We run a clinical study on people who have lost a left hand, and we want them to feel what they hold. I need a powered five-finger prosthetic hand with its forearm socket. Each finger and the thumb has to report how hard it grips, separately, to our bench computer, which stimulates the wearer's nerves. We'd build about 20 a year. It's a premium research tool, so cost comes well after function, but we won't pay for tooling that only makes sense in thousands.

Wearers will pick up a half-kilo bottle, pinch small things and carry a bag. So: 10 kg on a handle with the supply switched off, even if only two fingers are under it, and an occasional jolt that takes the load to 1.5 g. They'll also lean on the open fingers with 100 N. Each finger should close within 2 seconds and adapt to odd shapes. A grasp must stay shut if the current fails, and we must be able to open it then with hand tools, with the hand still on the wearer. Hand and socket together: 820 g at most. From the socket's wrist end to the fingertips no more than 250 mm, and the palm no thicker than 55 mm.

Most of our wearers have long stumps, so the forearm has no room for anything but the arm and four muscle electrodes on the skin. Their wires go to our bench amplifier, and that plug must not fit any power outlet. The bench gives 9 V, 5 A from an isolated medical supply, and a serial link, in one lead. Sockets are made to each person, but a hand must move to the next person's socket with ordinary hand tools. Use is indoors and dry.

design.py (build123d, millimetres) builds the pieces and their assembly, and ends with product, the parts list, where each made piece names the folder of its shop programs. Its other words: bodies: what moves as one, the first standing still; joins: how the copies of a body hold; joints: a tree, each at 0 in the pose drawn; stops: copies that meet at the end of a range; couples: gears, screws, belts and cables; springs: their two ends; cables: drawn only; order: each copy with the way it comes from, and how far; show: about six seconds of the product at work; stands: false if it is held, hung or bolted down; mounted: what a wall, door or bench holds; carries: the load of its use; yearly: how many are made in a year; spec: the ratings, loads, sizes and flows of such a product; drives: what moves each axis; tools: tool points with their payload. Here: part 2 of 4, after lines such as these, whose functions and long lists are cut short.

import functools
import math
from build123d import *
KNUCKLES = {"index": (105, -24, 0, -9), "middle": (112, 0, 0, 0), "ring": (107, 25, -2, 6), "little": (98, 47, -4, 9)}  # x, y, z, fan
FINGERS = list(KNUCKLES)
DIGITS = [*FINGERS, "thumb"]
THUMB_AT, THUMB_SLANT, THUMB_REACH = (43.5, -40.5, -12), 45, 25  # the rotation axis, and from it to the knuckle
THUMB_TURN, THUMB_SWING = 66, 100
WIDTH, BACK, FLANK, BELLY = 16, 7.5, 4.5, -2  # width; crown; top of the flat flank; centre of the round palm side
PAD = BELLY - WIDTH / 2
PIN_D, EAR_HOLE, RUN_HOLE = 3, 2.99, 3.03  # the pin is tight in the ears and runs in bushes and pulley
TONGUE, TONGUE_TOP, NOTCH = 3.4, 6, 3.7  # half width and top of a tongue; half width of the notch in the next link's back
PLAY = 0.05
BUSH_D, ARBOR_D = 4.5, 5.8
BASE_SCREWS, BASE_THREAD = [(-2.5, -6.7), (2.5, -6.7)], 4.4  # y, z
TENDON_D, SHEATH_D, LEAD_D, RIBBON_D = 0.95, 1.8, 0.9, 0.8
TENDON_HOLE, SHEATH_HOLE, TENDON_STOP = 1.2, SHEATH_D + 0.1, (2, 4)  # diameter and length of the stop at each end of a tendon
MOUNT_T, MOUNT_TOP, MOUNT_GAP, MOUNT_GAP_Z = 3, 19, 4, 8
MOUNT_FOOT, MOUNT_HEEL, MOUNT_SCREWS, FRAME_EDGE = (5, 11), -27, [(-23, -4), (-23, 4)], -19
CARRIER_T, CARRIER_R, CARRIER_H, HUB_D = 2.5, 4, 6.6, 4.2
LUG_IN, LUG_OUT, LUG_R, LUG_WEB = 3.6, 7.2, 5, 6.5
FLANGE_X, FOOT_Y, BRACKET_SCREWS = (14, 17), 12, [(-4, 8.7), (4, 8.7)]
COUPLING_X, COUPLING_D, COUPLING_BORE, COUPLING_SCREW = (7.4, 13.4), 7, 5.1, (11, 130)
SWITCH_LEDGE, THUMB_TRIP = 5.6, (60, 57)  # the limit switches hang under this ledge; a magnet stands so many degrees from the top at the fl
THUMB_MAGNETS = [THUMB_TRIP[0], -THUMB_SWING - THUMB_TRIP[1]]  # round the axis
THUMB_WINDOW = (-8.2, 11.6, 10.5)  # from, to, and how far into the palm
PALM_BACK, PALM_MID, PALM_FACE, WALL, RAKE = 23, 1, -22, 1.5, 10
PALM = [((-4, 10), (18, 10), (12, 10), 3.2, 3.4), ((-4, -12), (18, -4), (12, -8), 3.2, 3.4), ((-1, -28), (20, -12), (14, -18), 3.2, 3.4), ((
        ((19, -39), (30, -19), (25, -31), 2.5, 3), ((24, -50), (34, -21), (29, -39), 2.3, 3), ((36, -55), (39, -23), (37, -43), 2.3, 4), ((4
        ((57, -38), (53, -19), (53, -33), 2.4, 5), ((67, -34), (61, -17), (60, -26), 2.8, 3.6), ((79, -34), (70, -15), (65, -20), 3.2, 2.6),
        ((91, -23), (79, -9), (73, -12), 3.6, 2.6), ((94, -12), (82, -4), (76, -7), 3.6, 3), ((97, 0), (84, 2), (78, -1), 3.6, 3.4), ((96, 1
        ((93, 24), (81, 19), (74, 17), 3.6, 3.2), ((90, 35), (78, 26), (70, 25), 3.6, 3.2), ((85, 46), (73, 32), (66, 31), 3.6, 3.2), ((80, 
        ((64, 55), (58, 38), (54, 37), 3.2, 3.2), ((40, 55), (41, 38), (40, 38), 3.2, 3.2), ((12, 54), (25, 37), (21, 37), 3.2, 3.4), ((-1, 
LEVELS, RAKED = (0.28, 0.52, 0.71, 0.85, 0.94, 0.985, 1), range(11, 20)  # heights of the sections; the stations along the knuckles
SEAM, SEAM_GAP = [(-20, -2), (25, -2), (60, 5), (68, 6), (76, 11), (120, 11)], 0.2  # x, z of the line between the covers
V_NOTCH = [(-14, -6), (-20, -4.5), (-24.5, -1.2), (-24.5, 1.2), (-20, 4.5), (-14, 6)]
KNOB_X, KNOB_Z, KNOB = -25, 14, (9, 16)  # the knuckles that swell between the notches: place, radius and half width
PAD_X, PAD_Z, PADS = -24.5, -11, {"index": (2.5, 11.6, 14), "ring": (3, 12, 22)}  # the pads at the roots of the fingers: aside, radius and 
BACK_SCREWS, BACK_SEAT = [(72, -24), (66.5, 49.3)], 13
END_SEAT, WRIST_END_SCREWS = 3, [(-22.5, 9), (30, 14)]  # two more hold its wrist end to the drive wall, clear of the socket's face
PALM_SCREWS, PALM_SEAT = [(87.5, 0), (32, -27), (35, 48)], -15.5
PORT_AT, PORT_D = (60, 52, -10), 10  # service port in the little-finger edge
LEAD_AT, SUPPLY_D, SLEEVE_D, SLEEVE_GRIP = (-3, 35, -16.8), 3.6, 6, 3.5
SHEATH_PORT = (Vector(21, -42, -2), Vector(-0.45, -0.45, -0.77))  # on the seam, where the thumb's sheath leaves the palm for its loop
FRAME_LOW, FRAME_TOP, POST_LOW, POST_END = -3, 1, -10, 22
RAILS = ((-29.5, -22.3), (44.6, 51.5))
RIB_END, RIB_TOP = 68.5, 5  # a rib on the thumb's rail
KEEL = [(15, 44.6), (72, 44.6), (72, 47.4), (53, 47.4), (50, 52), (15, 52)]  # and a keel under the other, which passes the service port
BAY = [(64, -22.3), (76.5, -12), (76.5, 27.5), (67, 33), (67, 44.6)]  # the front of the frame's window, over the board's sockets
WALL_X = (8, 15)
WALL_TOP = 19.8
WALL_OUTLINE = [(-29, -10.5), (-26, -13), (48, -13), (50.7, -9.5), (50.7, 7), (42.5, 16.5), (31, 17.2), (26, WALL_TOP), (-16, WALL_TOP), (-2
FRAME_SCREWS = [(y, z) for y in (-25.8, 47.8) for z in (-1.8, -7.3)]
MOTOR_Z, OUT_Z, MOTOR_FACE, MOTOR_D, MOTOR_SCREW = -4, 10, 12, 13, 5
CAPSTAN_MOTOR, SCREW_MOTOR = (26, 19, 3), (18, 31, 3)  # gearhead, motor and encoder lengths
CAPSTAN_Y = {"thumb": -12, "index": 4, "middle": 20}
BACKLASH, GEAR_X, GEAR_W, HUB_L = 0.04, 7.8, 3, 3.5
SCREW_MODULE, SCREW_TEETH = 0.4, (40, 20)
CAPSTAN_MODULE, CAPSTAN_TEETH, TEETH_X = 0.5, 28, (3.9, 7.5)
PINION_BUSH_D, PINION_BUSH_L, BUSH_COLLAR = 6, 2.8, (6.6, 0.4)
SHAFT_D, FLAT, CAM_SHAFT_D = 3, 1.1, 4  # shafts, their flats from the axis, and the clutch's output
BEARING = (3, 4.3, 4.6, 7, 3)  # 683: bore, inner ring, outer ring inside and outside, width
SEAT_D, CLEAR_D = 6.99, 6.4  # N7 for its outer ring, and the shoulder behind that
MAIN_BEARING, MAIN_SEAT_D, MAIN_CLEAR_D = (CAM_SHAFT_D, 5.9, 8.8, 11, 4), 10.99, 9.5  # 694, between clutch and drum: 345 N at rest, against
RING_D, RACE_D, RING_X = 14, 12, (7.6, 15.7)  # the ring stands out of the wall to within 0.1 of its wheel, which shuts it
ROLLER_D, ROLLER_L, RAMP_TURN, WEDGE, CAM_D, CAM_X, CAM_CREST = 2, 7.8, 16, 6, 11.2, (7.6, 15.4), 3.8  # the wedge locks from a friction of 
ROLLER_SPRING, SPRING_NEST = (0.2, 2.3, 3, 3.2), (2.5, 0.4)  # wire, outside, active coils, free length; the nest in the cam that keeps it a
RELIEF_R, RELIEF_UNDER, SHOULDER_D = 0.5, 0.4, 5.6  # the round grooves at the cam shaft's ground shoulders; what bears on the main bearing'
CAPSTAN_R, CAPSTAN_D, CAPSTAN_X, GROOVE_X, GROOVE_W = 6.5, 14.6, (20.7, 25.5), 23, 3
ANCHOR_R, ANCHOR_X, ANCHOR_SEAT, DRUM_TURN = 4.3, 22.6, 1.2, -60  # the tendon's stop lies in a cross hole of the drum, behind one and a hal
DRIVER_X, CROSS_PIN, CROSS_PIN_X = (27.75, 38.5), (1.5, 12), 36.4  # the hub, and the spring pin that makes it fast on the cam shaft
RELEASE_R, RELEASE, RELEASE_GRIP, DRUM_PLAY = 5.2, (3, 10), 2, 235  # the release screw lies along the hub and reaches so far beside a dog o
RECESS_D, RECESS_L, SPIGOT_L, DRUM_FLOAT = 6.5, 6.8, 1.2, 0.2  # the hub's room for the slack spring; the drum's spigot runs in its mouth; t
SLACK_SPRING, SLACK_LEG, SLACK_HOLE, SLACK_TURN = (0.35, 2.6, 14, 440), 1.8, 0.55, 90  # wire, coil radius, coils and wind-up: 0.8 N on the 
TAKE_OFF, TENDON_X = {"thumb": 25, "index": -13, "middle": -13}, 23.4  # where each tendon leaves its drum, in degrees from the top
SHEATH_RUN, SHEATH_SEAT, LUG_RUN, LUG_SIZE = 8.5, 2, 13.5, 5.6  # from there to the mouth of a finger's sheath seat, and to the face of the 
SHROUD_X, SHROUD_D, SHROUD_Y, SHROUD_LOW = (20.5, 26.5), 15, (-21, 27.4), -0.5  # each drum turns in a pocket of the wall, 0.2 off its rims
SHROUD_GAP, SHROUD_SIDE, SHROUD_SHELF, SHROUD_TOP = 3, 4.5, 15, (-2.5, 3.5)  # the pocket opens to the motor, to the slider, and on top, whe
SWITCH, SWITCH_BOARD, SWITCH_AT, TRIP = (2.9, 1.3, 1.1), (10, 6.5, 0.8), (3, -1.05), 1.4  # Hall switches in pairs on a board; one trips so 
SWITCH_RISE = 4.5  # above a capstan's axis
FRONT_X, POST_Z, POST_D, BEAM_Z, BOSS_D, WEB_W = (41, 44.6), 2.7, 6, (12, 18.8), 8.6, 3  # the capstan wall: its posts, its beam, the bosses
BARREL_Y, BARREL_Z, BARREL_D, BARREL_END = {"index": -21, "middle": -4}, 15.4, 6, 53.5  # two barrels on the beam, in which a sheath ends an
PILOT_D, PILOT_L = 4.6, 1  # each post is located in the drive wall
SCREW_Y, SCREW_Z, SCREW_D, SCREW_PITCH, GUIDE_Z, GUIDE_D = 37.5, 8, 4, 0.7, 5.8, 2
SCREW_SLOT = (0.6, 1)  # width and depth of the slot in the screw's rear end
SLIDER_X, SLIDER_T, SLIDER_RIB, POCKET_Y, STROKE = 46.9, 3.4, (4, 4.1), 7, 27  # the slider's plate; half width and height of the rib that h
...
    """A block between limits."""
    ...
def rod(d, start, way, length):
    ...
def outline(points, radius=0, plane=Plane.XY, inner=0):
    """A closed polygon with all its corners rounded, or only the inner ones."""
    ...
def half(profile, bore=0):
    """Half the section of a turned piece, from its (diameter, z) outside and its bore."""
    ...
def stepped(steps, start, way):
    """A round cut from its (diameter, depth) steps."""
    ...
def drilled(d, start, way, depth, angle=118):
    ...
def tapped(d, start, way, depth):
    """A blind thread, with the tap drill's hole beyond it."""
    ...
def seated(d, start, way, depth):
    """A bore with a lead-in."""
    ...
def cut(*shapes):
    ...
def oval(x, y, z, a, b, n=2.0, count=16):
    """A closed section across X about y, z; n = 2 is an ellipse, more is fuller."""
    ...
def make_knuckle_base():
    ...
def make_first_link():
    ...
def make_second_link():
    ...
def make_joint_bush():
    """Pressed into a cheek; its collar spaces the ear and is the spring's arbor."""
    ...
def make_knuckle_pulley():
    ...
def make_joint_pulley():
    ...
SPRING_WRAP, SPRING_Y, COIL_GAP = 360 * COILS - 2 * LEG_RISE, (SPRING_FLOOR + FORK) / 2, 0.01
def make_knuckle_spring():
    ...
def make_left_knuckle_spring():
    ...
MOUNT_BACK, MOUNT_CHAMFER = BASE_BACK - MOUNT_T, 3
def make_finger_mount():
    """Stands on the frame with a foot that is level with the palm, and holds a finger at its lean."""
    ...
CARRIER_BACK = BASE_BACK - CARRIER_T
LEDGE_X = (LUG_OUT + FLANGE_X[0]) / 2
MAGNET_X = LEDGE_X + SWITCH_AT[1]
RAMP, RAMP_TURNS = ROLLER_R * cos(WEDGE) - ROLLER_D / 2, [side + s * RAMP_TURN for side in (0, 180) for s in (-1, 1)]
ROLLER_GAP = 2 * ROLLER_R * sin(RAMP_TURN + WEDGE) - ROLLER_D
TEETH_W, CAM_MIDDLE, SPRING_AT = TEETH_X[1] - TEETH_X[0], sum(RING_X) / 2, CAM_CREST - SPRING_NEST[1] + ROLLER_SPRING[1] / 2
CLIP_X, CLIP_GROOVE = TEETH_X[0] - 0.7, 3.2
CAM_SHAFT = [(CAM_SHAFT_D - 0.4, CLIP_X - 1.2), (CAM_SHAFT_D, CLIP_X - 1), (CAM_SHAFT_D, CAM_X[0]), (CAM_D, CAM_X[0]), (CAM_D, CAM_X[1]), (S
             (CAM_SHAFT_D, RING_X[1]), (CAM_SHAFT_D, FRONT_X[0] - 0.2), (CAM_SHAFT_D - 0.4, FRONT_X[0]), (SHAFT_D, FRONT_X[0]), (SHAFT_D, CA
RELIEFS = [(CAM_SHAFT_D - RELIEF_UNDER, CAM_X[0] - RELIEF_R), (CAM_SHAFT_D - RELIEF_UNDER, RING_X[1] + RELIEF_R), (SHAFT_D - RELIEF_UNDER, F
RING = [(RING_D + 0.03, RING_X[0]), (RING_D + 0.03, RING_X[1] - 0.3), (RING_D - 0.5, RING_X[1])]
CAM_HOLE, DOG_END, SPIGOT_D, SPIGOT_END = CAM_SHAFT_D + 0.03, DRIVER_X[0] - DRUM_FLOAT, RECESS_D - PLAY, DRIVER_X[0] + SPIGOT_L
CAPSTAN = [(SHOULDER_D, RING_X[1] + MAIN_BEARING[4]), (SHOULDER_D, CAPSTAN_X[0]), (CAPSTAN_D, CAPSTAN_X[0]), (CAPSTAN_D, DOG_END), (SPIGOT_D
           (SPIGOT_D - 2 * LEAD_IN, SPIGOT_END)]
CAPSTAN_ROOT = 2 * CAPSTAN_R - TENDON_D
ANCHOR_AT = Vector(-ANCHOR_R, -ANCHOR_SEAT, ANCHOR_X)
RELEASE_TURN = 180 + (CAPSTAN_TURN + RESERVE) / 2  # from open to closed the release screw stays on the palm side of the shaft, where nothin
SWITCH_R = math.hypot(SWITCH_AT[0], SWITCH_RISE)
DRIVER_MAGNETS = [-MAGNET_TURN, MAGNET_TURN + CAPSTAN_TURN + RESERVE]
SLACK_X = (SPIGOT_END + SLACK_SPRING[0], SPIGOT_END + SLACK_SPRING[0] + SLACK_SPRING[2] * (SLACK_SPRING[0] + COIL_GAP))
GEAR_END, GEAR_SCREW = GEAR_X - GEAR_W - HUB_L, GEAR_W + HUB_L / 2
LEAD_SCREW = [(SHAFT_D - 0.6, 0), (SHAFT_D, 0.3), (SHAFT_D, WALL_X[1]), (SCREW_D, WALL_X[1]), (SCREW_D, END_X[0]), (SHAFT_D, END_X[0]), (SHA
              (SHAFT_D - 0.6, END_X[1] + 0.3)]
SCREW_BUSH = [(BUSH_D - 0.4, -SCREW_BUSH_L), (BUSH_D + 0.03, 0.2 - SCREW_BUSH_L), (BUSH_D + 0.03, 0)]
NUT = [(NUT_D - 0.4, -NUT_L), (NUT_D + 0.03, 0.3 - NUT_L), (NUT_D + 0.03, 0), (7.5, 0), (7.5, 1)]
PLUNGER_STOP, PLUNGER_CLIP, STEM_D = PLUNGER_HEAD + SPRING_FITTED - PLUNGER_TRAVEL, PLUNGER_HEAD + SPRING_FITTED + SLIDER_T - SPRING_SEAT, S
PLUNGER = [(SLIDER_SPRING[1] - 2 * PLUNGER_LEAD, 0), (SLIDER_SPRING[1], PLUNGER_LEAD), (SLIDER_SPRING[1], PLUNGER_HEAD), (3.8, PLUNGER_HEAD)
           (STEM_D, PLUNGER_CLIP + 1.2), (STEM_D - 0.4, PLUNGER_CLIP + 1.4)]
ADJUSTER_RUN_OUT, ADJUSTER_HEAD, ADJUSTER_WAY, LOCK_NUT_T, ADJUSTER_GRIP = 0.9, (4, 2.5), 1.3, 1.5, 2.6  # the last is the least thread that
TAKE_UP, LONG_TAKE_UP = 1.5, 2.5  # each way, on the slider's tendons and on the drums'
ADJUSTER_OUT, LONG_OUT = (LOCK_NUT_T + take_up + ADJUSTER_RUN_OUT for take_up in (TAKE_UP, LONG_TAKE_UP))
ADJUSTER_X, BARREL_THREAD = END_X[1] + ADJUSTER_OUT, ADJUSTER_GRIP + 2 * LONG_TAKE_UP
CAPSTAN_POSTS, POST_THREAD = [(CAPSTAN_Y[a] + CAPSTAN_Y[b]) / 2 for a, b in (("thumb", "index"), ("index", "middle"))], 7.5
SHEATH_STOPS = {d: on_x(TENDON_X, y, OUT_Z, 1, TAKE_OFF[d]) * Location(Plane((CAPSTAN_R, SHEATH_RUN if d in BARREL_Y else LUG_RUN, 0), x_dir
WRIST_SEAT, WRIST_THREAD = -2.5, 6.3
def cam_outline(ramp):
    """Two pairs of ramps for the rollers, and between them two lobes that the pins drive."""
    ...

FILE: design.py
def make_cam_shaft(ramp=RAMP):
    """The clutch's output; its Z is the hand's X. Ramps and journals are ground after hardening."""
    with BuildPart() as shaft:
        with BuildSketch(Plane.XZ):
            add(Plane.XZ.to_local_coords(half(CAM_SHAFT)))
            with Locations(*((d / 2 + RELIEF_R, z) for d, z in RELIEFS)):
                with Locations((-RELIEF_R / 2, 0)):
                    Rectangle(RELIEF_R, 2 * RELIEF_R)
                Circle(RELIEF_R, mode=Mode.SUBTRACT)
        revolve(axis=Axis.Z)
        cut(Pos(0, 0, CAM_X[0]) * Solid.extrude((Face(Wire.make_circle(CAM_D)) - cam_outline(ramp)).face(), Z * (CAM_X[1] - CAM_X[0])))
        cut(rod(CAM_D, Z * CLIP_X, Z, 0.7) - rod(CLIP_GROOVE, Z * CLIP_X, Z, 0.7), rod(CROSS_PIN[0], (-CAM_SHAFT_D, 0, CROSS_PIN_X), X, 2 * CAM_SHAFT_D))
        cut(*(rod(SPRING_NEST[0], (s * (CAM_CREST - SPRING_NEST[1]), 0, CAM_MIDDLE), X * s, 1) for s in (-1, 1)))
    return shaft.part


def make_clutch_ring():
    with BuildPart() as ring:
        revolve(half(RING, RACE_D), Axis.Z)
    return ring.part


def make_clutch_roller():
    with BuildPart() as roller:
        revolve(half([(ROLLER_D - 0.3, 0), (ROLLER_D, 0.15), (ROLLER_D, ROLLER_L - 0.15), (ROLLER_D - 0.3, ROLLER_L)]), Axis.Z)
    return roller.part


def make_roller_spring():
    wire, outside = ROLLER_SPRING[:2]
    with BuildPart() as spring:
        revolve(half([(outside, 0), (outside, ROLLER_GAP)], outside - 2 * wire), Axis.Z)
    return spring.part


def make_capstan():
    """The drum, free on the cam shaft. The release screw winds it by its dog; when the digit is pushed shut or held back, the slack spring runs it on ahead and keeps the tendon taut."""
    screw, low = RELEASE_TURN - DRUM_TURN, CAPSTAN[0][1]
    (first, first_way), (second, second_way) = ((polar(RELEASE[0] / 2, a + aside), polar(2 * CAPSTAN_D, a)) for a, aside in ((screw, -90), (screw + DRUM_PLAY, 90)))
    with BuildPart() as capstan:
        revolve(half(CAPSTAN[:3] + [(CAPSTAN_D, CAPSTAN_X[1])]), Axis.Z)
        with BuildSketch(Plane.XZ):
            with Locations((CAPSTAN_ROOT / 2 + 1, GROOVE_X)):
                Rectangle(2, GROOVE_W)
        revolve(axis=Axis.Z, mode=Mode.SUBTRACT)
        with BuildSketch(Plane.XY.offset(CAPSTAN_X[1])) as dog:
            Polygon((first + second) / 2, second, second + second_way, first + first_way, first, align=None)
            Circle(CAPSTAN_D / 2, mode=Mode.INTERSECT)
            Circle(RELEASE_R - RELEASE[0] / 2 - 0.3)
            fillet([v for v in dog.vertices() if any((v.center() - start).cross(way).length < PLAY for start, way in ((first, first_way), (second, second_way))) and v.center().length < RELEASE_R], 1.3)
        extrude(amount=DOG_END - CAPSTAN_X[1])
        revolve(half(CAPSTAN[4:]), Axis.Z)
        cut(rod(CAM_HOLE, Z * low, Z, SPIGOT_END - low), rod(TENDON_STOP[0] + 0.05, ANCHOR_AT, Y, CAPSTAN_D), rod(TENDON_HOLE, ANCHOR_AT, -Y, CAPSTAN_D))
        cut(drilled(SLACK_HOLE, polar(SLACK_SPRING[1], SLACK_TURN - DRUM_TURN, SPIGOT_END), -Z, SLACK_LEG + 0.2))
    return capstan.part


def make_capstan_hub():
    """Pinned on the cam shaft; it carries the release screw, the slack spring, and a magnet for each end of travel."""
    rear, front = DRIVER_X
    with BuildPart() as hub:
        revolve(half([(CAPSTAN_D, rear), (CAPSTAN_D, front)], CAM_HOLE), Axis.Z)
        cut(rod(RECESS_D, Z * rear, Z, RECESS_L), rod(CROSS_PIN[0], (-CAPSTAN_D, 0, CROSS_PIN_X), X, 2 * CAPSTAN_D), rod(RELEASE[0], polar(RELEASE_R, RELEASE_TURN, rear), Z, front - rear))
        cut(rod(SLACK_HOLE, polar(SLACK_SPRING[1], SLACK_TURN, rear + RECESS_L), Z, front), *(rod(2.05, polar(SWITCH_R, a, front), -Z, 1) for a in DRIVER_MAGNETS))
    return hub.part


def make_slack_spring():
    """Left-handed, with a leg along the axis at each end: one in the drum, one in the hub. It pulls a fifth of what the digit's springs do, and its wire bears 1270 MPa, or 1800 when a closed digit is released."""
    wire, radius = SLACK_SPRING[:2]
    with BuildPart() as spring:
        revolve(half([(2 * radius + wire, SLACK_X[0] - wire / 2), (2 * radius + wire, SLACK_X[1] + wire / 2)], 2 * radius - wire), Axis.Z)
        add([rod(wire - 0.02, (radius, 0, x), Z * s, SLACK_LEG) for x, s in zip(SLACK_X, (-1, 1))])
    return spring.part


def make_cross_pin():
    """ISO 8752, as driven in."""
    d, length = CROSS_PIN
    with BuildPart() as pin:
        revolve(half([(d - 0.3, -length / 2), (d, 0.35 - length / 2), (d, length / 2 - 0.35), (d - 0.3, length / 2)], d - 0.6), Axis.Z)
    return pin.part


def gearmotor(lengths):
    """A 13 mm gearhead, motor and encoder behind the mounting face."""
    with BuildPart() as motor:
        joints = [p for z in (-sum(lengths[:2]), -lengths[0]) for p in ((MOTOR_D, z - 0.3), (MOTOR_D - 0.6, z), (MOTOR_D, z + 0.3))]
        revolve(half([(MOTOR_D, -sum(lengths)), *joints, (MOTOR_D, 0)]), Axis.Z)
        cut(rod(SHAFT_D + 0.04, -Z * 4, Z, 4), *(rod(1.6, Y * s * MOTOR_SCREW, -Z, 3.6) for s in (-1, 1)))
    return motor.part


def make_capstan_motor():
    return gearmotor(CAPSTAN_MOTOR)


def make_screw_motor():
    return gearmotor(SCREW_MOTOR)


def make_motor_shaft():
    with BuildPart() as shaft:
        add(rod(SHAFT_D, -Z * 4, Z, 4 + MOTOR_FACE - GEAR_END))
        cut(slab((FLAT, SHAFT_D), (-SHAFT_D, SHAFT_D), (2, WIDTH)))
    return shaft.part


def across(frame, *point):
    """A point's y and z."""
    return tuple(at(frame, *point))[1:]


def shroud_outline():
    """The block on the wall's front, with the lug for the thumb's adjuster."""
    lug, (left, right) = SHEATH_STOPS["thumb"], SHROUD_Y
    high, low, root = across(lug, 0, LUG_SIZE / 2, 0), across(lug, 0, -LUG_SIZE / 2, 0), across(lug, 0, -LUG_SIZE / 2, -5)
    return outline([(left, SHROUD_LOW), (right, SHROUD_LOW), (right, WALL_TOP - 2), (right - 3, WALL_TOP), (CAPSTAN_Y["thumb"] - 2, WALL_TOP), high, low, (left, root[1])], plane=Plane.YZ.offset(WALL_X[1]), inner=1.6)


def shroud_rooms():
    """The drums' pockets and their openings; that on top reaches to the mouth of the next drum's sheath seat."""
    floor, front = SHROUD_X
    rooms = [slab(SHROUD_X, (CAPSTAN_Y["middle"], SCREW_Y), (OUT_Z - SHROUD_SIDE, OUT_Z + SHROUD_SIDE))]
    for y, mouth in zip(CAPSTAN_Y.values(), (SHEATH_STOPS["index"], SHEATH_STOPS["middle"], None)):
        edge = [across(mouth, 0, (z - mouth.position.Z) / cos(TAKE_OFF["index"]), 0) if mouth else (y + SHROUD_TOP[1], z) for z in (SHROUD_SHELF, WALL_TOP + 3)]
        window = outline([(y + SHROUD_TOP[0], SHROUD_SHELF), *edge, (y + SHROUD_TOP[0], WALL_TOP + 3)], 1.6, Plane.YZ.offset(floor))
        rooms += [rod(SHROUD_D, (floor, y, OUT_Z), X, front), slab(SHROUD_X, (y - SHROUD_GAP, y + SHROUD_GAP), (MOTOR_Z, OUT_Z)), Solid.extrude(window.face(), X * front)]
    return rooms


def make_drive_wall():
    """Carries all four flexion drives side by side: motors below, clutches and screw above. The block on its front houses the main bearings and shrouds the drums."""
    rear, front = WALL_X
    with BuildPart() as wall:
        extrude(outline(WALL_OUTLINE, 2.6, Plane.YZ.offset(rear)), amount=front - rear)
        extrude(shroud_outline(), amount=SHROUD_X[1] - front)
        for room in shroud_rooms():
            cut(room)
        for d, mouth in SHEATH_STOPS.items():
            if d in BARREL_Y:
                cut(mouth * drilled(SHEATH_HOLE, (0, 0, 0), -Z, SHEATH_SEAT), mouth * rod(TENDON_HOLE, (0, 0, 0), -Z, SHEATH_RUN))
            else:
                cut(mouth * rod(3, (0, 0, 0), -Z, BARREL_THREAD), mouth * rod(3 - PITCH[3], (0, 0, 0), -Z, LUG_RUN + 2))
        for y in (*CAPSTAN_Y.values(), SCREW_Y):
            cut(rod(MOTOR_D + 0.1, (MOTOR_FACE, y, MOTOR_Z), X, SHROUD_X[1]), rod(4 if y == SCREW_Y else PINION_BUSH_D, (rear, y, MOTOR_Z), X, 7))
            cut(*(stepped([(3.2, 0), (3.2, 1.8), (1.8, 1.8), (1.8, 7)], (rear, y + s * MOTOR_SCREW, MOTOR_Z), X) for s in (-1, 1)))
        cut(seated(MOTOR_D + 0.1, (front, SCREW_Y, MOTOR_Z), -X, 1))
        for y in CAPSTAN_Y.values():
            cut(seated(RING_D, (rear, y, OUT_Z), X, RING_X[1] - rear), seated(MAIN_SEAT_D, (RING_X[1], y, OUT_Z), X, MAIN_BEARING[4]), rod(MAIN_CLEAR_D, (rear, y, OUT_Z), X, SHROUD_X[1]))
        cut(seated(SEAT_D, (front, SCREW_Y, SCREW_Z), -X, BEARING[4]), rod(CLEAR_D, (rear, SCREW_Y, SCREW_Z), X, 7), rod(GUIDE_D, (rear, SCREW_Y, SCREW_Z + GUIDE_Z), X, 7))
        cut(*(rod(PLUNGER_ROOM, (rear, SCREW_Y + s * POCKET_Y, SCREW_Z), X, 7) for s in (-1, 1)))
        cut(*(rod(PILOT_D, (SHROUD_X[1], y, POST_Z), -X, PILOT_L + 0.2) for y in CAPSTAN_POSTS), *(tapped(3, (SHROUD_X[1], y, POST_Z), -X, POST_THREAD) for y in CAPSTAN_POSTS))
        cut(*(tapped(2, (rear, y, z), X, 4.4) for y, z in WRIST_END_SCREWS))
        for y, z in PILLARS:
            mouth = (rear, WRIST_AT[0] + y, WRIST_AT[1] + z)
            cut(*([seated(PILLAR_D, mouth, X, PILOT_L), tapped(3, mouth, X, WRIST_THREAD)] if z > 0 else [rod(3, mouth, X, 7)]))
        cut(*(stepped([(4.1, 0), (4.1, 2.2), (2.2, 2.2), (2.2, 7)], (rear, y, z), X) for y, z in FRAME_SCREWS), *(tapped(2, (x, y, BOARD_Z + BOARD_T), Z, 4) for x, y in BOARD_REAR))
    return wall.part


def make_capstan_wall():
    """The capstans' second bearings hang from a beam on two posts; round under each of them a key reaches its release screw."""
    (rear, front), (*_, last), first = FRONT_X, CAPSTAN_Y.values(), BARREL_Y["index"]
    with BuildPart() as wall:
        with BuildSketch(Plane.YZ.offset(rear)) as face:
            with Locations(((first + last) / 2, sum(BEAM_Z) / 2)):
                Rectangle(last - first, BEAM_Z[1] - BEAM_Z[0])
            with Locations((first, sum(BEAM_Z) / 2)):
                Circle((BEAM_Z[1] - BEAM_Z[0]) / 2)
            with Locations(*((y, OUT_Z) for y in CAPSTAN_Y.values())):
                Circle(BOSS_D / 2)
                Rectangle(BOSS_D, BEAM_Z[1] - OUT_Z, align=(Align.CENTER, Align.MIN))
            with Locations(*((y, POST_Z) for y in CAPSTAN_POSTS)):
                Circle(POST_D / 2)
                Rectangle(WEB_W, BEAM_Z[1] - POST_Z, align=(Align.CENTER, Align.MIN))
            fillet([v for v in face.vertices() if first + 1 < v.X < last and (abs(v.Y - BEAM_Z[0]) < PLAY or POST_Z + 1 < v.Y < POST_Z + POST_D / 2)], 1.05)
        extrude(amount=front - rear)
        for y in CAPSTAN_POSTS:
            add([rod(POST_D, (SHROUD_X[1], y, POST_Z), X, rear - SHROUD_X[1]), rod(PILOT_D - 0.04, (SHROUD_X[1], y, POST_Z), -X, PILOT_L)])
            cut(rod(3.1, (SHROUD_X[1] - PILOT_L, y, POST_Z), X, front))
        for y in CAPSTAN_Y.values():
            cut(seated(SEAT_D, (rear, y, OUT_Z), X, BEARING[4]), rod(CLEAR_D, (rear, y, OUT_Z), X, 7))
        for y in BARREL_Y.values():
            add(rod(BARREL_D, (front, y, BARREL_Z), X, BARREL_END - front))
            cut(tapped(3, (BARREL_END, y, BARREL_Z), -X, BARREL_THREAD), drilled(SHEATH_HOLE, (rear, y, BARREL_Z), X, SHEATH_SEAT), rod(TENDON_HOLE, (rear, y, BARREL_Z), X, BARREL_END))
    return wall.part


def make_lead_screw():
    """M4 from shoulder to shoulder, self-locking, of tempered bar, as one tendon alone bends it; its Z is the hand's X. A screwdriver in its slot winds the slider back."""
    width, depth = SCREW_SLOT
    with BuildPart() as screw:
        revolve(half(LEAD_SCREW), Axis.Z)
        cut(slab((FLAT, SHAFT_D), (-SHAFT_D, SHAFT_D), (0, GEAR_X - GEAR_W)), slab((-width / 2, width / 2), (-SHAFT_D, SHAFT_D), (0, depth)))
    return screw.part


def make_slider():
    """About the screw's axis, from the rear face of its plate, on which the springs of the ring and the little finger stand."""
    (rib, rise), bottom = SLIDER_RIB, SLIDER_OUTLINE[1][1]
    with BuildPart() as slider:
        extrude(outline(SLIDER_OUTLINE, plane=Plane.YZ), amount=SLIDER_T)
        add(slab((-rise, 0), (-rib, rib), (bottom, SLIDER_OUTLINE[4][1])))
        cut(seated(NUT_D, X * SLIDER_T, -X, SLIDER_T + rise), rod(GUIDE_D + 0.15, (-rise, 0, GUIDE_Z), X, SLIDER_T + rise), rod(2.05, (SLIDER_T / 2, SLIDER_MAGNET, bottom), Z, 1))
        cut(*(rod(SHAFT_D, Y * s * POCKET_Y, X, SLIDER_T) for s in (-1, 1)))
        with BuildSketch(Plane.YZ):
            with Locations(*((s * (POCKET_Y + PLUNGER_ROOM / 2), 0) for s in (-1, 1))):
                SlotCenterToCenter(PLUNGER_ROOM, PLUNGER_ROOM)
        extrude(amount=SPRING_SEAT, mode=Mode.SUBTRACT)
    return slider.part


def make_slider_nut():
    with BuildPart() as nut:
        revolve(half(NUT, SCREW_D), Axis.Z)
    return nut.part


def make_plunger():
    """The tendon ends inside it. Its shoulder meets the slider before the spring is solid, and a clip on its stem holds the preload."""
    with BuildPart() as plunger:
        revolve(half(PLUNGER, TENDON_HOLE), Axis.Z)
        cut(stepped([(PLUNGER_BORE + 2 * PLUNGER_LEAD, 0), (PLUNGER_BORE, PLUNGER_LEAD), (PLUNGER_BORE, STOP_DEPTH)], (0, 0, 0), Z))
        cut(rod(HUB_D, Z * PLUNGER_CLIP, Z, 0.7) - rod(2.3, Z * PLUNGER_CLIP, Z, 0.7))
    return plunger.part


def make_slider_spring():
    wire, outside = SLIDER_SPRING[:2]
    with BuildPart() as spring:
        revolve(half([(outside, 0), (outside, SPRING_FITTED)], outside - 2 * wire), Axis.Z)
    return spring.part


def make_end_plate():
    """Takes the screw's thrust and the two sheaths, on a foot that lies on the frame's rail."""
    edge = END_SCREWS[0][1] - 2.2
    with BuildPart() as plate:
        extrude(outline([(27.6, 3.2), (42.6, 3.2), (RAILS[1][0] + 0.2, FRAME_TOP), (edge, FRAME_TOP), (edge, 11), (41, 16.2), (34, 16.2), (27.6, 11)], plane=Plane.YZ.offset(END_X[0])), amount=END_X[1] - END_X[0])
        add(slab((END_X[0], END_FOOT[0]), (RAILS[1][0] + 0.2, RAILS[1][1]), (FRAME_TOP, END_FOOT[1])))
        cut(seated(THRUST_SEAT, (END_X[0], SCREW_Y, SCREW_Z), X, THRUST[2]), rod(BUSH_D, (END_X[0], SCREW_Y, SCREW_Z), X, 6), rod(GUIDE_D + 0.03, (END_X[0], SCREW_Y, SCREW_Z + GUIDE_Z), X, 6))
        cut(*(rod(3, (END_X[0], SCREW_Y + s * POCKET_Y, SCREW_Z), X, 6) for s in (-1, 1)), *(rod(2.2, (x, y, FRAME_TOP), Z, 3) for x, y in END_SCREWS))
    return plate.part


def make_screw_bush():
    with BuildPart() as bush:
        revolve(half(SCREW_BUSH, RUN_HOLE), Axis.Z)
    return bush.part


def make_shaft_washer():
    """The turning half of the thrust bearing, with its ring of balls."""
    bore, outside, height = THRUST
    with BuildPart() as washer:
        revolve(half([(outside - 0.2, 0), (outside - 0.2, WASHER_T), (outside - 1, WASHER_T), (outside - 1, height - WASHER_T)], bore), Axis.Z)
    return washer.part


def make_housing_washer():
    bore, outside, height = THRUST
    with BuildPart() as washer:
        revolve(half([(outside, height - WASHER_T), (outside, height)], bore + 0.2), Axis.Z)
    return washer.part


def adjuster_outline(take_up):
    shank, (head, high) = ADJUSTER_RUN_OUT + LOCK_NUT_T + 2 * take_up + ADJUSTER_GRIP, ADJUSTER_HEAD
    return [(2.4, -shank), (3, 0.3 - shank), (3, 0), (head, 0), (head, high)]


def adjuster(take_up):
    """Turned by its knurled head, it takes up or lets out so much tendon."""
    with BuildPart() as screw:
        revolve(half(adjuster_outline(take_up), ADJUSTER_WAY), Axis.Z)
        cut(drilled(SHEATH_HOLE, Z * ADJUSTER_HEAD[1], -Z, SHEATH_SEAT))
    return screw.part


def make_sheath_adjuster():
    return adjuster(TAKE_UP)


def make_long_adjuster():
    return adjuster(LONG_TAKE_UP)


# ---------------------------------------------------------------- frame, covers, wrist and socket

SEAT_SCREWS = [at(seat(f), x, y, MOUNT_FOOT[0]) for f in FINGERS for x, y in MOUNT_SCREWS]
THUMB_SCREWS = [at(THUMB_AXIS, x, y, 0) for x, y in BRACKET_SCREWS]
FRAME_THREADS = [*((p.X, p.Y) for p in (*SEAT_SCREWS, *THUMB_SCREWS)), *BACK_SCREWS, *PALM_SCREWS, *END_SCREWS, *BOARD_FRONT]
FRAME_OUTLINE = [(WALL_X[1], RAILS[0][0]), (POST_END, RAILS[0][0]), *(tuple(at(THUMB_AXIS, x, y, 0))[:2] for x, y in ((-7.8, 12.5), (-7.8, -LUG_R), (18, -LUG_R))),
                 *(tuple(at(seat(f), FRAME_EDGE, s * (5.6 if f == "middle" else 7.6), 0))[:2] for f in FINGERS for s in (-1, 1)), (WALL_X[1], RAILS[1][1]), (WALL_X[1], RAILS[1][0]), *BAY[::-1], (WALL_X[1], RAILS[0][1])]
FRAME_THREAD = 6
WRIST_BASE = [(WRIST_D - 1, WRIST_X[0]), (WRIST_D, WRIST_X[0] + 0.5), (WRIST_D, WRIST_X[1])]
COLLAR_FACE = SOCKET_FACE - SOCKET_LIP
COLLAR_END = COLLAR_FACE - COLLAR_L
COLLAR_BORE = [(WRIST_D + COLLAR_PLAY + 1, COLLAR_FACE), (WRIST_D + COLLAR_PLAY, COLLAR_FACE - 0.5), (WRIST_D + COLLAR_PLAY, WRIST_X[0]), (WRIST_D - 3, WRIST_X[0]), (WRIST_D - 3, WRIST_X[0] - 1.5), (WRIST_D + 1, WRIST_X[0] - 4), (WRIST_D + 1, COLLAR_END)]
PINION_SEATS = [(MOTOR_Z - WRIST_AT[1], WRIST_AT[0] - y) for y in CAPSTAN_Y.values()]  # in the wrist base
SOCKET_SCREWS = [facing(polar(SOCKET_SEAT, a, SOCKET_SCREW_X), polar(1, a)) for a in (90, 180, 270)]


def make_palm_frame():
    """Two rails round the drives, one with a rib and one with a keel, and a bar with a seat for each finger; the thumb's plate shows in its window."""
    with BuildPart() as frame:
        with BuildSketch(Plane.XY.offset(FRAME_LOW)) as plan:
            Polygon(*FRAME_OUTLINE, align=None)
            fillet([v for v in plan.vertices() if v.X > WALL_X[1] + 1], 3.1)
        extrude(amount=FRAME_TOP - POST_LOW + FRAME_TOP - FRAME_LOW, dir=Z)
        extrude(amount=FRAME_LOW - POST_LOW, to_extrude=plan.sketch, dir=-Z)
        pads = [seat(f) * slab((MOUNT_HEEL, 0), (-WIDTH / 2, WIDTH / 2), (-WIDTH, MOUNT_FOOT[0])) for f in FINGERS]
        rib, keel = slab((0, RIB_END), RAILS[0], (FRAME_LOW, RIB_TOP)), Solid.extrude(outline(KEEL, inner=3.1).face(), Z * POST_LOW)
        cut(slab((0, 120), (-60, 60), (FRAME_TOP, 30)).cut(*pads, rib), slab((POST_END, 120), (-60, 60), (POST_LOW, FRAME_LOW)) - keel)
        cut(drilled(2.2, (*PALM_SCREWS[-1], POST_LOW), Z, FRAME_LOW - POST_LOW))
        cut(*(rod(2, (x, y, POST_LOW), Z, 20) for x, y in FRAME_THREADS), *(tapped(2, (WALL_X[1], y, z), X, FRAME_THREAD) for y, z in FRAME_SCREWS))
    return frame.part

@functools.cache
def palm_body(inset=0.0):
    """The skin of the palm, or what lies inset within it; its flanks blend into the flats of back and palm."""
    rim, sections = [Vector(*s[0]) for s in PALM], []
    inward = [Z.cross((rim[(k + 1) % len(rim)] - p).normalized() + (p - rim[k - 1]).normalized()).normalized() for k, p in enumerate(rim)]
    for level in (*(-s for s in LEVELS[::-1]), 0, *LEVELS):
        z = PALM_MID + level * ((PALM_BACK - PALM_MID if level > 0 else PALM_MID - PALM_FACE) - inset + PLAY)
        points = []
        for k, (p, way, (_, back, face, full_back, full_face)) in enumerate(zip(rim, inward, PALM)):
            flat, n = (Vector(*back), full_back) if level > 0 else (Vector(*face), full_face)
            points.append(flat + (p + way * inset - flat) * (1 - abs(level) ** n) ** (1 / n) + Vector((PALM_MID - z) * tan(RAKE) * (k in RAKED), 0, z))
        sections.append(Wire([Edge.make_spline(points, periodic=True, parameters=list(range(len(points) + 1)))]))
    return (Solid.make_loft(sections) & slab((-20, 120), (-70, 70), (PALM_FACE + inset, PALM_BACK - inset))).solid()


def swelling(centre, across, radius, half_width):
    """A spheroid that lies across the hand, and just breaks through the skin."""
    with BuildPart() as lump:
        with BuildSketch():
            Ellipse(half_width, radius)
            split(bisect_by=Plane.XZ)
        revolve(axis=Axis.X)
    return Location(Plane(centre, x_dir=across, z_dir=Z)) * lump.part


def cover(side, bosses, swellings):
    """The shell on one side of the seam, with its bosses, and open for the digits, the wrist and the thumb's sheath."""
    with BuildPart() as shell:
        add([palm_body(), *swellings])
        with BuildSketch(Plane.XZ):
            add(outline([*((x, z + side * SEAM_GAP / 2) for x, z in SEAM), (SEAM[-1][0], side * 40), (SEAM[0][0], side * 40)]))
        extrude(amount=80, both=True, mode=Mode.INTERSECT)
        cut(palm_body(WALL).cut(*bosses))
        cut(*(knuckle(f) * slab((MOUNT_BACK - 3.6, 0), (-WIDTH / 2 - 0.3, WIDTH / 2 + 0.3), (PAD - 0.3, MOUNT_TOP + 0.3)) for f in FINGERS))
        cut(rod(WRIST_D + 0.6, (WRIST_X[0], *WRIST_AT), X, WALL_X[0] - WRIST_X[0]))
        cut(THUMB_AXIS * slab(THUMB_WINDOW[:2], (-30, THUMB_WINDOW[2]), (-30, 30 if side < 0 else FRAME_TOP - THUMB_AT[2] + 0.3)))
        cut(rod(SHEATH_D + 1, SHEATH_PORT[0] - SHEATH_PORT[1] * 5, SHEATH_PORT[1], 10))
    return shell.part


def lead_slot(width):
    """From the supply lead's sleeve to the seam."""
    x, y, z = LEAD_AT
    return slab((x - 3, x + 9), (y - width / 2, y + width / 2), (z, 0))


def sleeve_room():
    return stepped([(SLEEVE_D + 2.4, -3), (SLEEVE_D + 2.4, 0), (SLEEVE_D, 0), (SLEEVE_D, SLEEVE_GRIP), (SLEEVE_D + 1.2, SLEEVE_GRIP), (SLEEVE_D + 1.2, 9)], LEAD_AT, X)


def make_back_cover():
    """A tongue on its wrist end shuts the supply lead's slot in the palm cover."""
    bosses = [stepped([(5.4, 0), (5.4, 10), (7.4, 11), (7.4, 15.8), (15, 19.6), (15, 30)], (x, y, FRAME_TOP), Z) for x, y in BACK_SCREWS]
    ends = [(END_SEAT, y, z) for y, z in WRIST_END_SCREWS]
    roots = [at(seat(f), KNOB_X, 0, KNOB_Z - KNUCKLES[f][2]) for f in FINGERS]
    knuckles = [swelling((a + b) / 2, b - a, *KNOB) for a, b in zip(roots, roots[1:])]
    with BuildPart() as back:
        add(cover(1, bosses + [stepped([(6.2, -10), (6.2, 1.2), (4.5, 1.2), (4.5, WALL_X[0] - END_SEAT)], end, X) for end in ends], knuckles))
        add((palm_body() & lead_slot(SLEEVE_D - 0.4)).cut(palm_body(WALL), sleeve_room()))
        cut(*(stepped([(4.3, -10), (4.3, 0), (2.3, 0), (2.3, 10)], end, X) for end in ends))
        add([rod(5.4, (x, y, FRAME_TOP), Z, BACK_SEAT - FRAME_TOP - 1) for x, y in BACK_SCREWS])
        cut(*(stepped([(2.4, -20), (2.4, 0), (4.6, 0), (4.6, 4.5), (12, 8.2), (12, 20)], (x, y, BACK_SEAT), Z) for x, y in BACK_SCREWS))
        cut(*(seat(f) * Pos(0, 0, MOUNT_FOOT[1]) * Solid.extrude(outline(V_NOTCH).face(), Z * 20) for f in FINGERS))
    return back.part


def make_palm_cover():
    """The supply lead's sleeve slides into it from the seam, so that it comes off the lead."""
    bosses = [stepped([(5.4, -top), (5.4, 12), (7.4, 13), (7.4, 30)], (x, y, 0), -Z) for (x, y), top in zip(PALM_SCREWS, (FRAME_LOW, FRAME_LOW, POST_LOW))]
    pads = [swelling(at(seat(f), PAD_X, aside, PAD_Z - KNUCKLES[f][2]), toward(seat(f), *Y), *size) for f, (aside, *size) in PADS.items()]
    with BuildPart() as palm:
        add(cover(-1, [*bosses, rod(PORT_D + 3.8, PORT_AT, -Y, WALL), rod(PORT_D + 6, PORT_AT, Y, 6)], pads))
        add(rod(SLEEVE_D + 3.6, LEAD_AT, X, 6.5))
        cut(*(stepped([(2.4, -20), (2.4, 0), (4.6, 0), (4.6, 20)], (x, y, PALM_SEAT), -Z) for x, y in PALM_SCREWS))
        cut(rod(PORT_D + 3, PORT_AT, Y, 10), rod(PORT_D, PORT_AT, -Y, 5), sleeve_room())
        cut(lead_slot(SLEEVE_D - 0.1), Pos(SLEEVE_GRIP + 3, 0, 0) * lead_slot(SLEEVE_D + 1.1))
    return palm.part


def make_port_plug():
    """Its barb catches behind the cover's wall."""
    with BuildPart() as plug:
        revolve(half([(PORT_D - 0.6, -3.2), (PORT_D + 1, -2.2), (PORT_D + 1, -WALL), (PORT_D + 0.3, -WALL), (PORT_D + 0.3, 0), (PORT_D + 2.6, 0), (PORT_D + 2.6, 0.6), (PORT_D + 1.4, 1.2)]), Axis.Z)
    return plug.part


def make_lead_sleeve():
    """Moulded on the supply lead: it keeps it from kinking, and its barb takes a pull."""
    with BuildPart() as sleeve:
        revolve(half([(SLEEVE_D - 0.6, -6), (SLEEVE_D + 1, -4.5), (SLEEVE_D + 1, -SLEEVE_GRIP), (SLEEVE_D + 0.3, -SLEEVE_GRIP), (SLEEVE_D + 0.3, 0),
                      (SLEEVE_D + 2, 0), (SLEEVE_D + 2, 2), (SLEEVE_D, 3), (SUPPLY_D + 1.2, 12)], SUPPLY_D), Axis.Z)
    return sleeve.part


def make_wrist_base():
    """A round boss for the socket under a flange for the pinions' bushes, on four pillars that reach between the gears; its Z is the hand's X."""
    with BuildPart() as base:
        revolve(half(WRIST_BASE), Axis.Z)
        with BuildSketch(Plane.XY.offset(WRIST_X[1])) as flange:
            with Locations(PINION_SEATS[1]):
                SlotCenterToCenter(PINION_SEATS[0][1] - PINION_SEATS[2][1], 2 * GEAR_PLATE_R, rotation=90)
            RectangleRounded(2 * PILLARS[-1][1] + PILLAR_D, 2 * PILLARS[-1][0] + PILLAR_D, PILLAR_D / 2)
            fillet([v for v in flange.vertices() if abs(v.X) < GEAR_PLATE_R + 1 and abs(v.Y) < WRIST_D / 2], 1.6)
        extrude(amount=GEAR_PLATE_X - WRIST_X[1])
        add([rod(PILLAR_D - 0.04, (z, y, WRIST_X[1]), Z, WALL_X[0] - WRIST_X[1] + PILOT_L * (z > 0)) for y, z in PILLARS])
        cut(rod(WRIST_BORE, Z * WRIST_X[0], Z, WRIST_SEAT - WRIST_X[0]), *(rod(PINION_BUSH_D, (*seat_at, GEAR_PLATE_X), -Z, GEAR_PLATE_X - WRIST_X[1] + 1) for seat_at in PINION_SEATS))
        cut(*(stepped([(6, 0), (6, WRIST_SEAT - WRIST_X[0]), (3.2, WRIST_SEAT - WRIST_X[0]), (3.2, 40)], (z, y, WRIST_X[0]), Z) for y, z in PILLARS))
        cut(*(place * rod(3, (0, 0, 0), -Z, SOCKET_SEAT - 4) for place in SOCKET_SCREWS))
    return base.part


def make_socket_collar():
    """Bonded in the socket behind its lip, with two grooves that key the resin. The wrist base goes in to its shoulder, and the screws clamp metal on metal."""
    with BuildPart() as collar:
        revolve(outline([(d / 2, z) for d, z in (*COLLAR_BORE, (COLLAR_D - 1, COLLAR_END), (COLLAR_D, COLLAR_END + 0.5), (COLLAR_D, COLLAR_FACE))], plane=Plane.XZ), Axis.Z)
        with BuildSketch(Plane.XZ):
            with Locations(*((COLLAR_D / 2, COLLAR_FACE - behind) for behind in COLLAR_GROOVES)):
                Rectangle(1, 2)
        revolve(axis=Axis.Z, mode=Mode.SUBTRACT)
        cut(*(place * stepped([(3.2, -4), (3.2, 0), (6, 0), (6, 2)], (0, 0, 0), Z) for place in SOCKET_SCREWS))
    return collar.part


@functools.cache
def socket_body(inset=0.0):
    return Solid.make_loft([oval(SOCKET_FACE - d, y, z, a - inset, b - inset) for d, y, z, a, b in SOCKET_ROWS])


def socket_point(behind, turn, off=0.0):
    """On the socket's skin: so far behind the wrist, turned from the top toward the back of the hand."""
    before, after = next(pair for pair in zip(SOCKET_ROWS, SOCKET_ROWS[1:]) if pair[1][0] >= behind)
    share = (behind - before[0]) / (after[0] - before[0])
    _, y, z, a, b = (u + (v - u) * share for u, v in zip(before, after))
    return Vector(SOCKET_FACE - behind, y - (a + off) * cos(turn), z + (b + off) * sin(turn))


def electrode_place(behind, turn):
    ends = [socket_point(behind + s * PATCH[0] / 3, turn) for s in (1, -1)]
    along, across = (ends[1] - ends[0]).normalized(), socket_point(behind, turn + 5) - socket_point(behind, turn - 5)
    return Location(Plane(socket_point(behind, turn, 0.9), x_dir=along, z_dir=along.cross(across)))


def patch_room(grow=0.0):
    """What lies over an electrode's curved bed."""
    with BuildPart() as room:
        with BuildSketch(Plane.XY.offset(-10)):
            RectangleRounded(PATCH[0] + 2 * grow, PATCH[1] + 2 * grow, 7 + grow)
        extrude(amount=20)
        cut(rod(2 * (PATCH_R - PATCH_T), (-PATCH[0], 0, -PATCH_R), X, 2 * PATCH[0]))
    return room.part


def make_electrode():
    """A muscle electrode in its white patch; its contact block reaches the skin through the socket's wall."""
    with BuildPart() as electrode:
        add(patch_room())
        add(rod(2 * PATCH_R, (-PATCH[0], 0, -PATCH_R), X, 2 * PATCH[0]), mode=Mode.INTERSECT)
        with BuildSketch(Plane.XY.offset(-1.5)):
            SlotOverall(26, 12)
        extrude(amount=-3)
    return electrode.part


def make_socket():
    """Made to the wearer's forearm; the collar for the wrist base is bonded in its end."""
    with BuildPart() as socket:
        add(socket_body())
        cut(socket_body(SOCKET_WALL) - slab((SOCKET_FACE - SOCKET_END, 10), (-60, 60), (-60, 60)))
        with BuildSketch(Plane.XY.offset(-60)) as trim:
            Polygon(*((SOCKET_FACE - d, y) for d, y in TRIM), (-320, TRIM[-1][1]), (-320, TRIM[0][1]), align=None)
            fillet([v for v in trim.vertices() if TRIM[0][1] < v.Y < TRIM[-1][1]], 9)
        extrude(amount=140, mode=Mode.SUBTRACT)
        base = on_x(0, *WRIST_AT)
        cut(base * rod(COLLAR_D + COLLAR_BOND, Z * COLLAR_FACE, -Z, SOCKET_END), base * rod(WRIST_D + 0.5, Z * SOCKET_FACE, -Z, SOCKET_END))
        cut(*(base * place * rod(5.9, (0, 0, 0), Z, 12) for place in SOCKET_SCREWS))
        for place in ELECTRODES:
            window = Solid.extrude(outline([(-13.3, -6.3), (13.3, -6.3), (13.3, 6.3), (-13.3, 6.3)], 6).face(), -Z * 10)
            cut(electrode_place(*place) * patch_room(0.3), electrode_place(*place) * window)
    return socket.part


# ---------------------------------------------------------------- board and standard parts

MOTOR_SOCKET, SWITCH_SOCKET, SENSOR_SOCKET, SUPPLY_PLUG = (8, 2.9, 4.25), (6, 2.9, 4.25), (5, 2.9, 4.25), (12.5, 2, 6)  # JST SH 6, 4 and 3 ways, Pico-Lock 6 ways: width, thickness, depth
SLIDER_SWITCHES = STROKE / 2 + TRIP  # from the middle of their board
SLIDER_BOARD = (2 * SLIDER_SWITCHES + 3.8, *SWITCH_BOARD[1:])


def make_main_board():
    with BuildPart() as board:
        extrude(outline(BOARD_OUTLINE), amount=BOARD_T)
        with Locations(*BOARD_REAR, *BOARD_FRONT):
            Hole(1.1)
    return board.part


def switch_board(size):
    """Copper on top only; its bare back is bonded to the metal, flush with an edge."""
    with BuildPart() as board:
        with BuildSketch():
            Rectangle(*size[:2])
        extrude(amount=size[2])
    return board.part


def make_switch_board():
    return switch_board(SWITCH_BOARD)


def make_slider_switch_board():
    return switch_board(SLIDER_BOARD)


def wire_socket(size):
    """Its mouth is on z = 0 and looks up; a rib inside keys the plug."""
    w, t, d = size
    with BuildPart() as socket:
        add(slab((-w / 2, w / 2), (-t / 2, t / 2), (-d, 0)))
        cut(slab((0.5 - w / 2, w / 2 - 0.5), (0.4 - t / 2, t / 2 - 0.4), (1 - d, 0)) - slab((-w / 2, 1 - w / 2), (0, t), (-d, 0)))
    return socket.part


def wire_plug(size):
    w, t, d = size
    with BuildPart() as plug:
        add(slab((0.48 - w / 2, w / 2 - 0.48), (0.38 - t / 2, t / 2 - 0.38), (1 - d, 0)) - slab((-w / 2, 1 - w / 2), (0, t), (-d, 0)))
        add(slab((-w / 2, w / 2), (0.2 - t / 2, t / 2 - 0.2), (0, 1.6)))
    return plug.part


def make_bench_plug():
    with BuildPart() as plug:
        revolve(half([(5, 0), (7, 10), (12, 14), (12, 32), (10, 32), (10, 40)]), Axis.Z)
    return plug.part


def make_electrode_plug():
    """Flat and touch-proof, so that it enters no supply outlet."""
    with BuildPart() as plug:
        with BuildSketch():
            RectangleRounded(9, 22, 2)
        extrude(amount=26)
        with BuildSketch(Plane.XY.offset(26)):
            Polygon((-3, -9), (3, -7), (3, 7), (-3, 9), align=None)
        extrude(amount=9)
    return plug.part


def key_socket(size, top, depth):
    return Pos(0, 0, top) * Solid.extrude(outline([tuple(polar(size / 2 / cos(30), a))[:2] for a in range(0, 360, 60)]).face(), -Z * depth)


def cap_screw(d, length):
    """ISO 4762."""
    head, height, key = CAP_HEAD[d]
    with BuildPart() as screw:
        revolve(half([(0.76 * d, -length), (d, 0.12 * d - length), (d, 0), (head, 0), (head, 0.9 * height), (head - 0.2 * height, height)]), Axis.Z)
        cut(key_socket(key, height, 0.55 * height))
    return screw.part


def sunk_screw(length):
    """ISO 10642, M2."""
    with BuildPart() as screw:
        revolve(half([(1.6, -length), (2, 0.2 - length), (2, -1.24), (4.48, 0)]), Axis.Z)
        cut(key_socket(1.3, 0, 0.85))
    return screw.part


def set_screw(d, length):
    """ISO 4026."""
    with BuildPart() as screw:
        revolve(half([(0.76 * d, -length), (d, 0.12 * d - length), (d, 0)]), Axis.Z)
        cut(key_socket(d / 2 - 0.05, 0, 0.39 * length))
    return screw.part


def dowel(d, length):
    """ISO 2338, or ISO 8734 if hardened."""
    with BuildPart() as pin:
        revolve(half([(0.8 * d, 0), (d, 0.1 * d), (d, length - 0.1 * d), (0.8 * d, length)]), Axis.Z)
    return pin.part


def bearing_ring(inside, outside, width=BEARING[4]):
    with BuildPart() as ring:
        revolve(half([(outside, 0), (outside, width)], inside), Axis.Z)
    return ring.part


def retaining_clip(groove, outside):
    """DIN 6799."""
    with BuildPart() as clip:
        with BuildSketch():
            Circle(outside / 2)
            Circle(groove / 2, mode=Mode.SUBTRACT)
            Polygon((0, -0.41 * groove), (4, -0.74 * groove), (4, 0.74 * groove), (0, 0.41 * groove), align=None, mode=Mode.SUBTRACT)
        extrude(amount=0.6)
    return clip.part


def make_lock_nut():
    """ISO 4035, M3."""
    with BuildPart() as nut:
        with BuildSketch():
            RegularPolygon(2.75, 6, major_radius=False)
            Circle(1.5, mode=Mode.SUBTRACT)
        extrude(amount=LOCK_NUT_T)
    return nut.part


def make_standoff():
    with BuildPart() as standoff:
        with BuildSketch():
            RegularPolygon(2, 6, major_radius=False)
        extrude(amount=FRAME_LOW - BOARD_Z - BOARD_T)
        add(rod(2, (0, 0, 0), -Z, 3))
        cut(rod(2, Z * (FRAME_LOW - BOARD_Z - BOARD_T), -Z, 5))
    return standoff.part


def make_magnet():
    with BuildPart() as magnet:
        add(rod(2, (0, 0, 0), Z, 1))
    return magnet.part


def make_hall_switch():
    with BuildPart() as switch:
        Box(*SWITCH, align=(Align.CENTER, Align.CENTER, Align.MIN))
        with Locations((-0.95, 0.9), (0.95, 0.9), (0, -0.9)):
            Box(0.4, 0.6, 0.3, align=(Align.CENTER, Align.CENTER, Align.MIN))
    return switch.part


# ---------------------------------------------------------------- places

KNUCKLE = [HAND * knuckle(d) for d in DIGITS]
MIDDLE = [k * OUTER for k in KNUCKLE]
JOINTS = KNUCKLE + MIDDLE
ROTATION = HAND * THUMB_AXIS
THUMB_SHAFT_AT = ROTATION * Rot(THUMB_TURN, 0, 0) * on_x(0, 0, 0)
OUTPUTS = [HAND * on_x(0, y, OUT_Z) for y in CAPSTAN_Y.values()]
MOTORS = [HAND * on_x(MOTOR_FACE, y, MOTOR_Z, -1, 180) for y in (*CAPSTAN_Y.values(), SCREW_Y)]
DRUMS = [o * Rot(0, 0, DRUM_TURN) for o in OUTPUTS]
MESH = 180 / CAPSTAN_TEETH  # the pinions stand half a tooth round
PINIONS = [HAND * on_x(0, y, MOTOR_Z, 1, 180 + MESH) for y in CAPSTAN_Y.values()]
PINION_BUSHES = [HAND * on_x(x, y, MOTOR_Z, way) for x, way in ((WALL_X[0], 1), (GEAR_PLATE_X, -1)) for y in CAPSTAN_Y.values()]
SCREW_WHEEL = MOTORS[3] * Pos(0, 0, MOTOR_FACE - GEAR_X)
SCREW_AT = HAND * on_x(0, SCREW_Y, SCREW_Z, 1, 180 / SCREW_TEETH[1])
SCREW_PINION = SCREW_AT * Pos(0, 0, GEAR_X) * Rot(180, 0, 0)
SLIDER_AT = HAND * Pos(SLIDER_X, SCREW_Y, SCREW_Z)
POCKETS = [SLIDER_AT * on_x(SPRING_SEAT - SPRING_FITTED - PLUNGER_HEAD, s * POCKET_Y, 0) for s in (-1, 1)]
ADJUSTERS = [HAND * on_x(ADJUSTER_X, SCREW_Y + s * POCKET_Y, SCREW_Z) for s in (-1, 1)]
LONG_ADJUSTERS = [HAND * face * Pos(0, 0, LONG_OUT) for face in (SHEATH_STOPS["thumb"], *(on_x(BARREL_END, y, BARREL_Z) for y in BARREL_Y.values()))]
WRIST = HAND * on_x(0, *WRIST_AT)
MAIN_BEARINGS = [o * Pos(0, 0, RING_X[1]) for o in OUTPUTS]
BEARINGS = [*(o * Pos(0, 0, FRONT_X[0]) for o in OUTPUTS), SCREW_AT * Pos(0, 0, WALL_X[1] - BEARING[4])]
GEAR_SCREWS = [p * facing((FLAT + 2.5, 0, GEAR_SCREW), X) for p in (SCREW_WHEEL, SCREW_PINION)]
MAGNETS = [*(o * Pos(polar(SWITCH_R, a, DRIVER_X[1] - 1)) for o in OUTPUTS for a in DRIVER_MAGNETS), SLIDER_AT * Pos(SLIDER_T / 2, SLIDER_MAGNET, SLIDER_OUTLINE[1][1]),
           *(THUMB_SHAFT_AT * facing(polar(COUPLING_D / 2 - 1, a, MAGNET_X), polar(1, a)) for a in THUMB_MAGNETS)]
SWITCH_BOARDS = [*(HAND * Location(Plane((FRONT_X[0], y, OUT_Z + SWITCH_RISE - SWITCH_AT[1]), x_dir=-Y, z_dir=-X)) for y in CAPSTAN_Y.values()),
                 ROTATION * Location(Plane((LEDGE_X, 0, SWITCH_LEDGE), x_dir=Y, z_dir=-Z))]
SLIDER_BOARD_AT = HAND * Pos(SLIDER_X + SLIDER_T / 2 - STROKE / 2, SCREW_Y + SLIDER_MAGNET - SWITCH_AT[1], FRAME_TOP)
SWITCHES = [board * Pos(s * x, SWITCH_AT[1], SWITCH_BOARD[2]) for board, x in (*((b, SWITCH_AT[0]) for b in SWITCH_BOARDS), (SLIDER_BOARD_AT, SLIDER_SWITCHES)) for s in (-1, 1)]
BOARD_TOP = BOARD_Z + BOARD_T
MOTOR_MOUTHS, SWITCH_MOUTHS = ([HAND * Pos(x, y, BOARD_TOP + MOTOR_SOCKET[2]) * Rot(0, 0, 90) for x, y in sockets.values()] for sockets in (MOTOR_SOCKETS, SWITCH_SOCKETS))
SENSOR_MOUTHS = [HAND * Location(Plane((x + SENSOR_SOCKET[2] / 2, y, BOARD_TOP + SENSOR_SOCKET[1] / 2), x_dir=Y, z_dir=X)) if d != "thumb" else
                 HAND * Location(Plane((x, y - SENSOR_SOCKET[2] / 2, BOARD_Z - SENSOR_SOCKET[1] / 2), x_dir=X, z_dir=-Y)) for d, (x, y) in SENSOR_SOCKETS.items()]
SUPPLY_MOUTH = HAND * Location(Plane((SUPPLY_SOCKET[0] - SUPPLY_PLUG[2] / 2, SUPPLY_SOCKET[1], BOARD_Z - SUPPLY_PLUG[1] / 2), x_dir=Y, z_dir=-X))
PATCHES = [HAND * electrode_place(*place) for place in ELECTRODES]
BENCH = [Location(Plane(place, x_dir=Z, z_dir=polar(1, heading))) for *place, heading in BENCH_PLUGS]


def copies(piece, places):
    return [place * piece for place in places]


if __name__ == "__main__":
    assembly = Compound(children=[
        HAND * make_palm_frame(),  # Palm frame-1
        HAND * make_back_cover(),  # Back cover-1
        HAND * make_palm_cover(),  # Palm cover-1
        *copies(cap_screw(2, 16), [HAND * Pos(x, y, BACK_SEAT) for x, y in BACK_SCREWS] + [HAND * facing((x, y, PALM_SEAT), -Z) for x, y in PALM_SCREWS]),  # Cover screw
        *copies(cap_screw(2, 8), [HAND * on_x(END_SEAT, y, z, -1) for y, z in WRIST_END_SCREWS]),  # End screw
        HAND * facing(PORT_AT, Y) * make_port_plug(),  # Port plug-1
        HAND * facing(LEAD_AT, -X) * make_lead_sleeve(),  # Lead sleeve-1
        WRIST * make_wrist_base(),  # Wrist base-1
        *copies(cap_screw(3, 16), [WRIST * facing((z, y, WRIST_SEAT), -Z) for y, z in PILLARS]),  # Wrist screw
        HAND * make_socket(),  # Socket-1
        WRIST * make_socket_collar(),  # Socket collar-1
        *copies(cap_screw(3, 8), [WRIST * place for place in SOCKET_SCREWS]),  # Socket screw
        *copies(make_electrode(), PATCHES),  # Electrode
        BENCH[0] * make_bench_plug(),  # Bench plug-1
        BENCH[1] * make_electrode_plug(),  # Electrode plug-1
        *copies(make_finger_mount(), KNUCKLE[:4]),  # Finger mount
        *copies(cap_screw(2, 10), [HAND * seat(f) * Pos(x, y, MOUNT_FOOT[1]) for f in FINGERS for x, y in MOUNT_SCREWS]),  # Mount screw
        *copies(make_knuckle_base(), KNUCKLE),  # Knuckle base
        *copies(sunk_screw(6), [k * facing((CARRIER_BACK if d == "thumb" else MOUNT_BACK, y, z), -X) * Pos(0, 0, -0.06) for d, k in zip(DIGITS, KNUCKLE) for y, z in BASE_SCREWS]),  # Base screw
        *copies(make_first_link(), KNUCKLE),  # First link
        *copies(make_second_link(), MIDDLE),  # Second link
        *copies(dowel(PIN_D, WIDTH), [j * facing(-Y * WIDTH / 2, Y) for j in JOINTS]),  # Joint pin
        *copies(make_knuckle_pulley(), [k * Rot(90, 0, 0) for k in KNUCKLE]),  # Knuckle pulley
        *copies(make_joint_pulley(), [m * Rot(90, 0, 0) for m in MIDDLE]),  # Joint pulley
        *copies(make_joint_bush(), [j * facing(Y * s * TONGUE, -Y * s) for j in JOINTS for s in (-1, 1)]),  # Joint bush
        *copies(make_knuckle_spring(), [k * Pos(0, SPRING_Y, 0) for k in KNUCKLE]),  # Knuckle spring
        *copies(make_left_knuckle_spring(), [k * Pos(0, -SPRING_Y, 0) for k in KNUCKLE]),  # Left knuckle spring
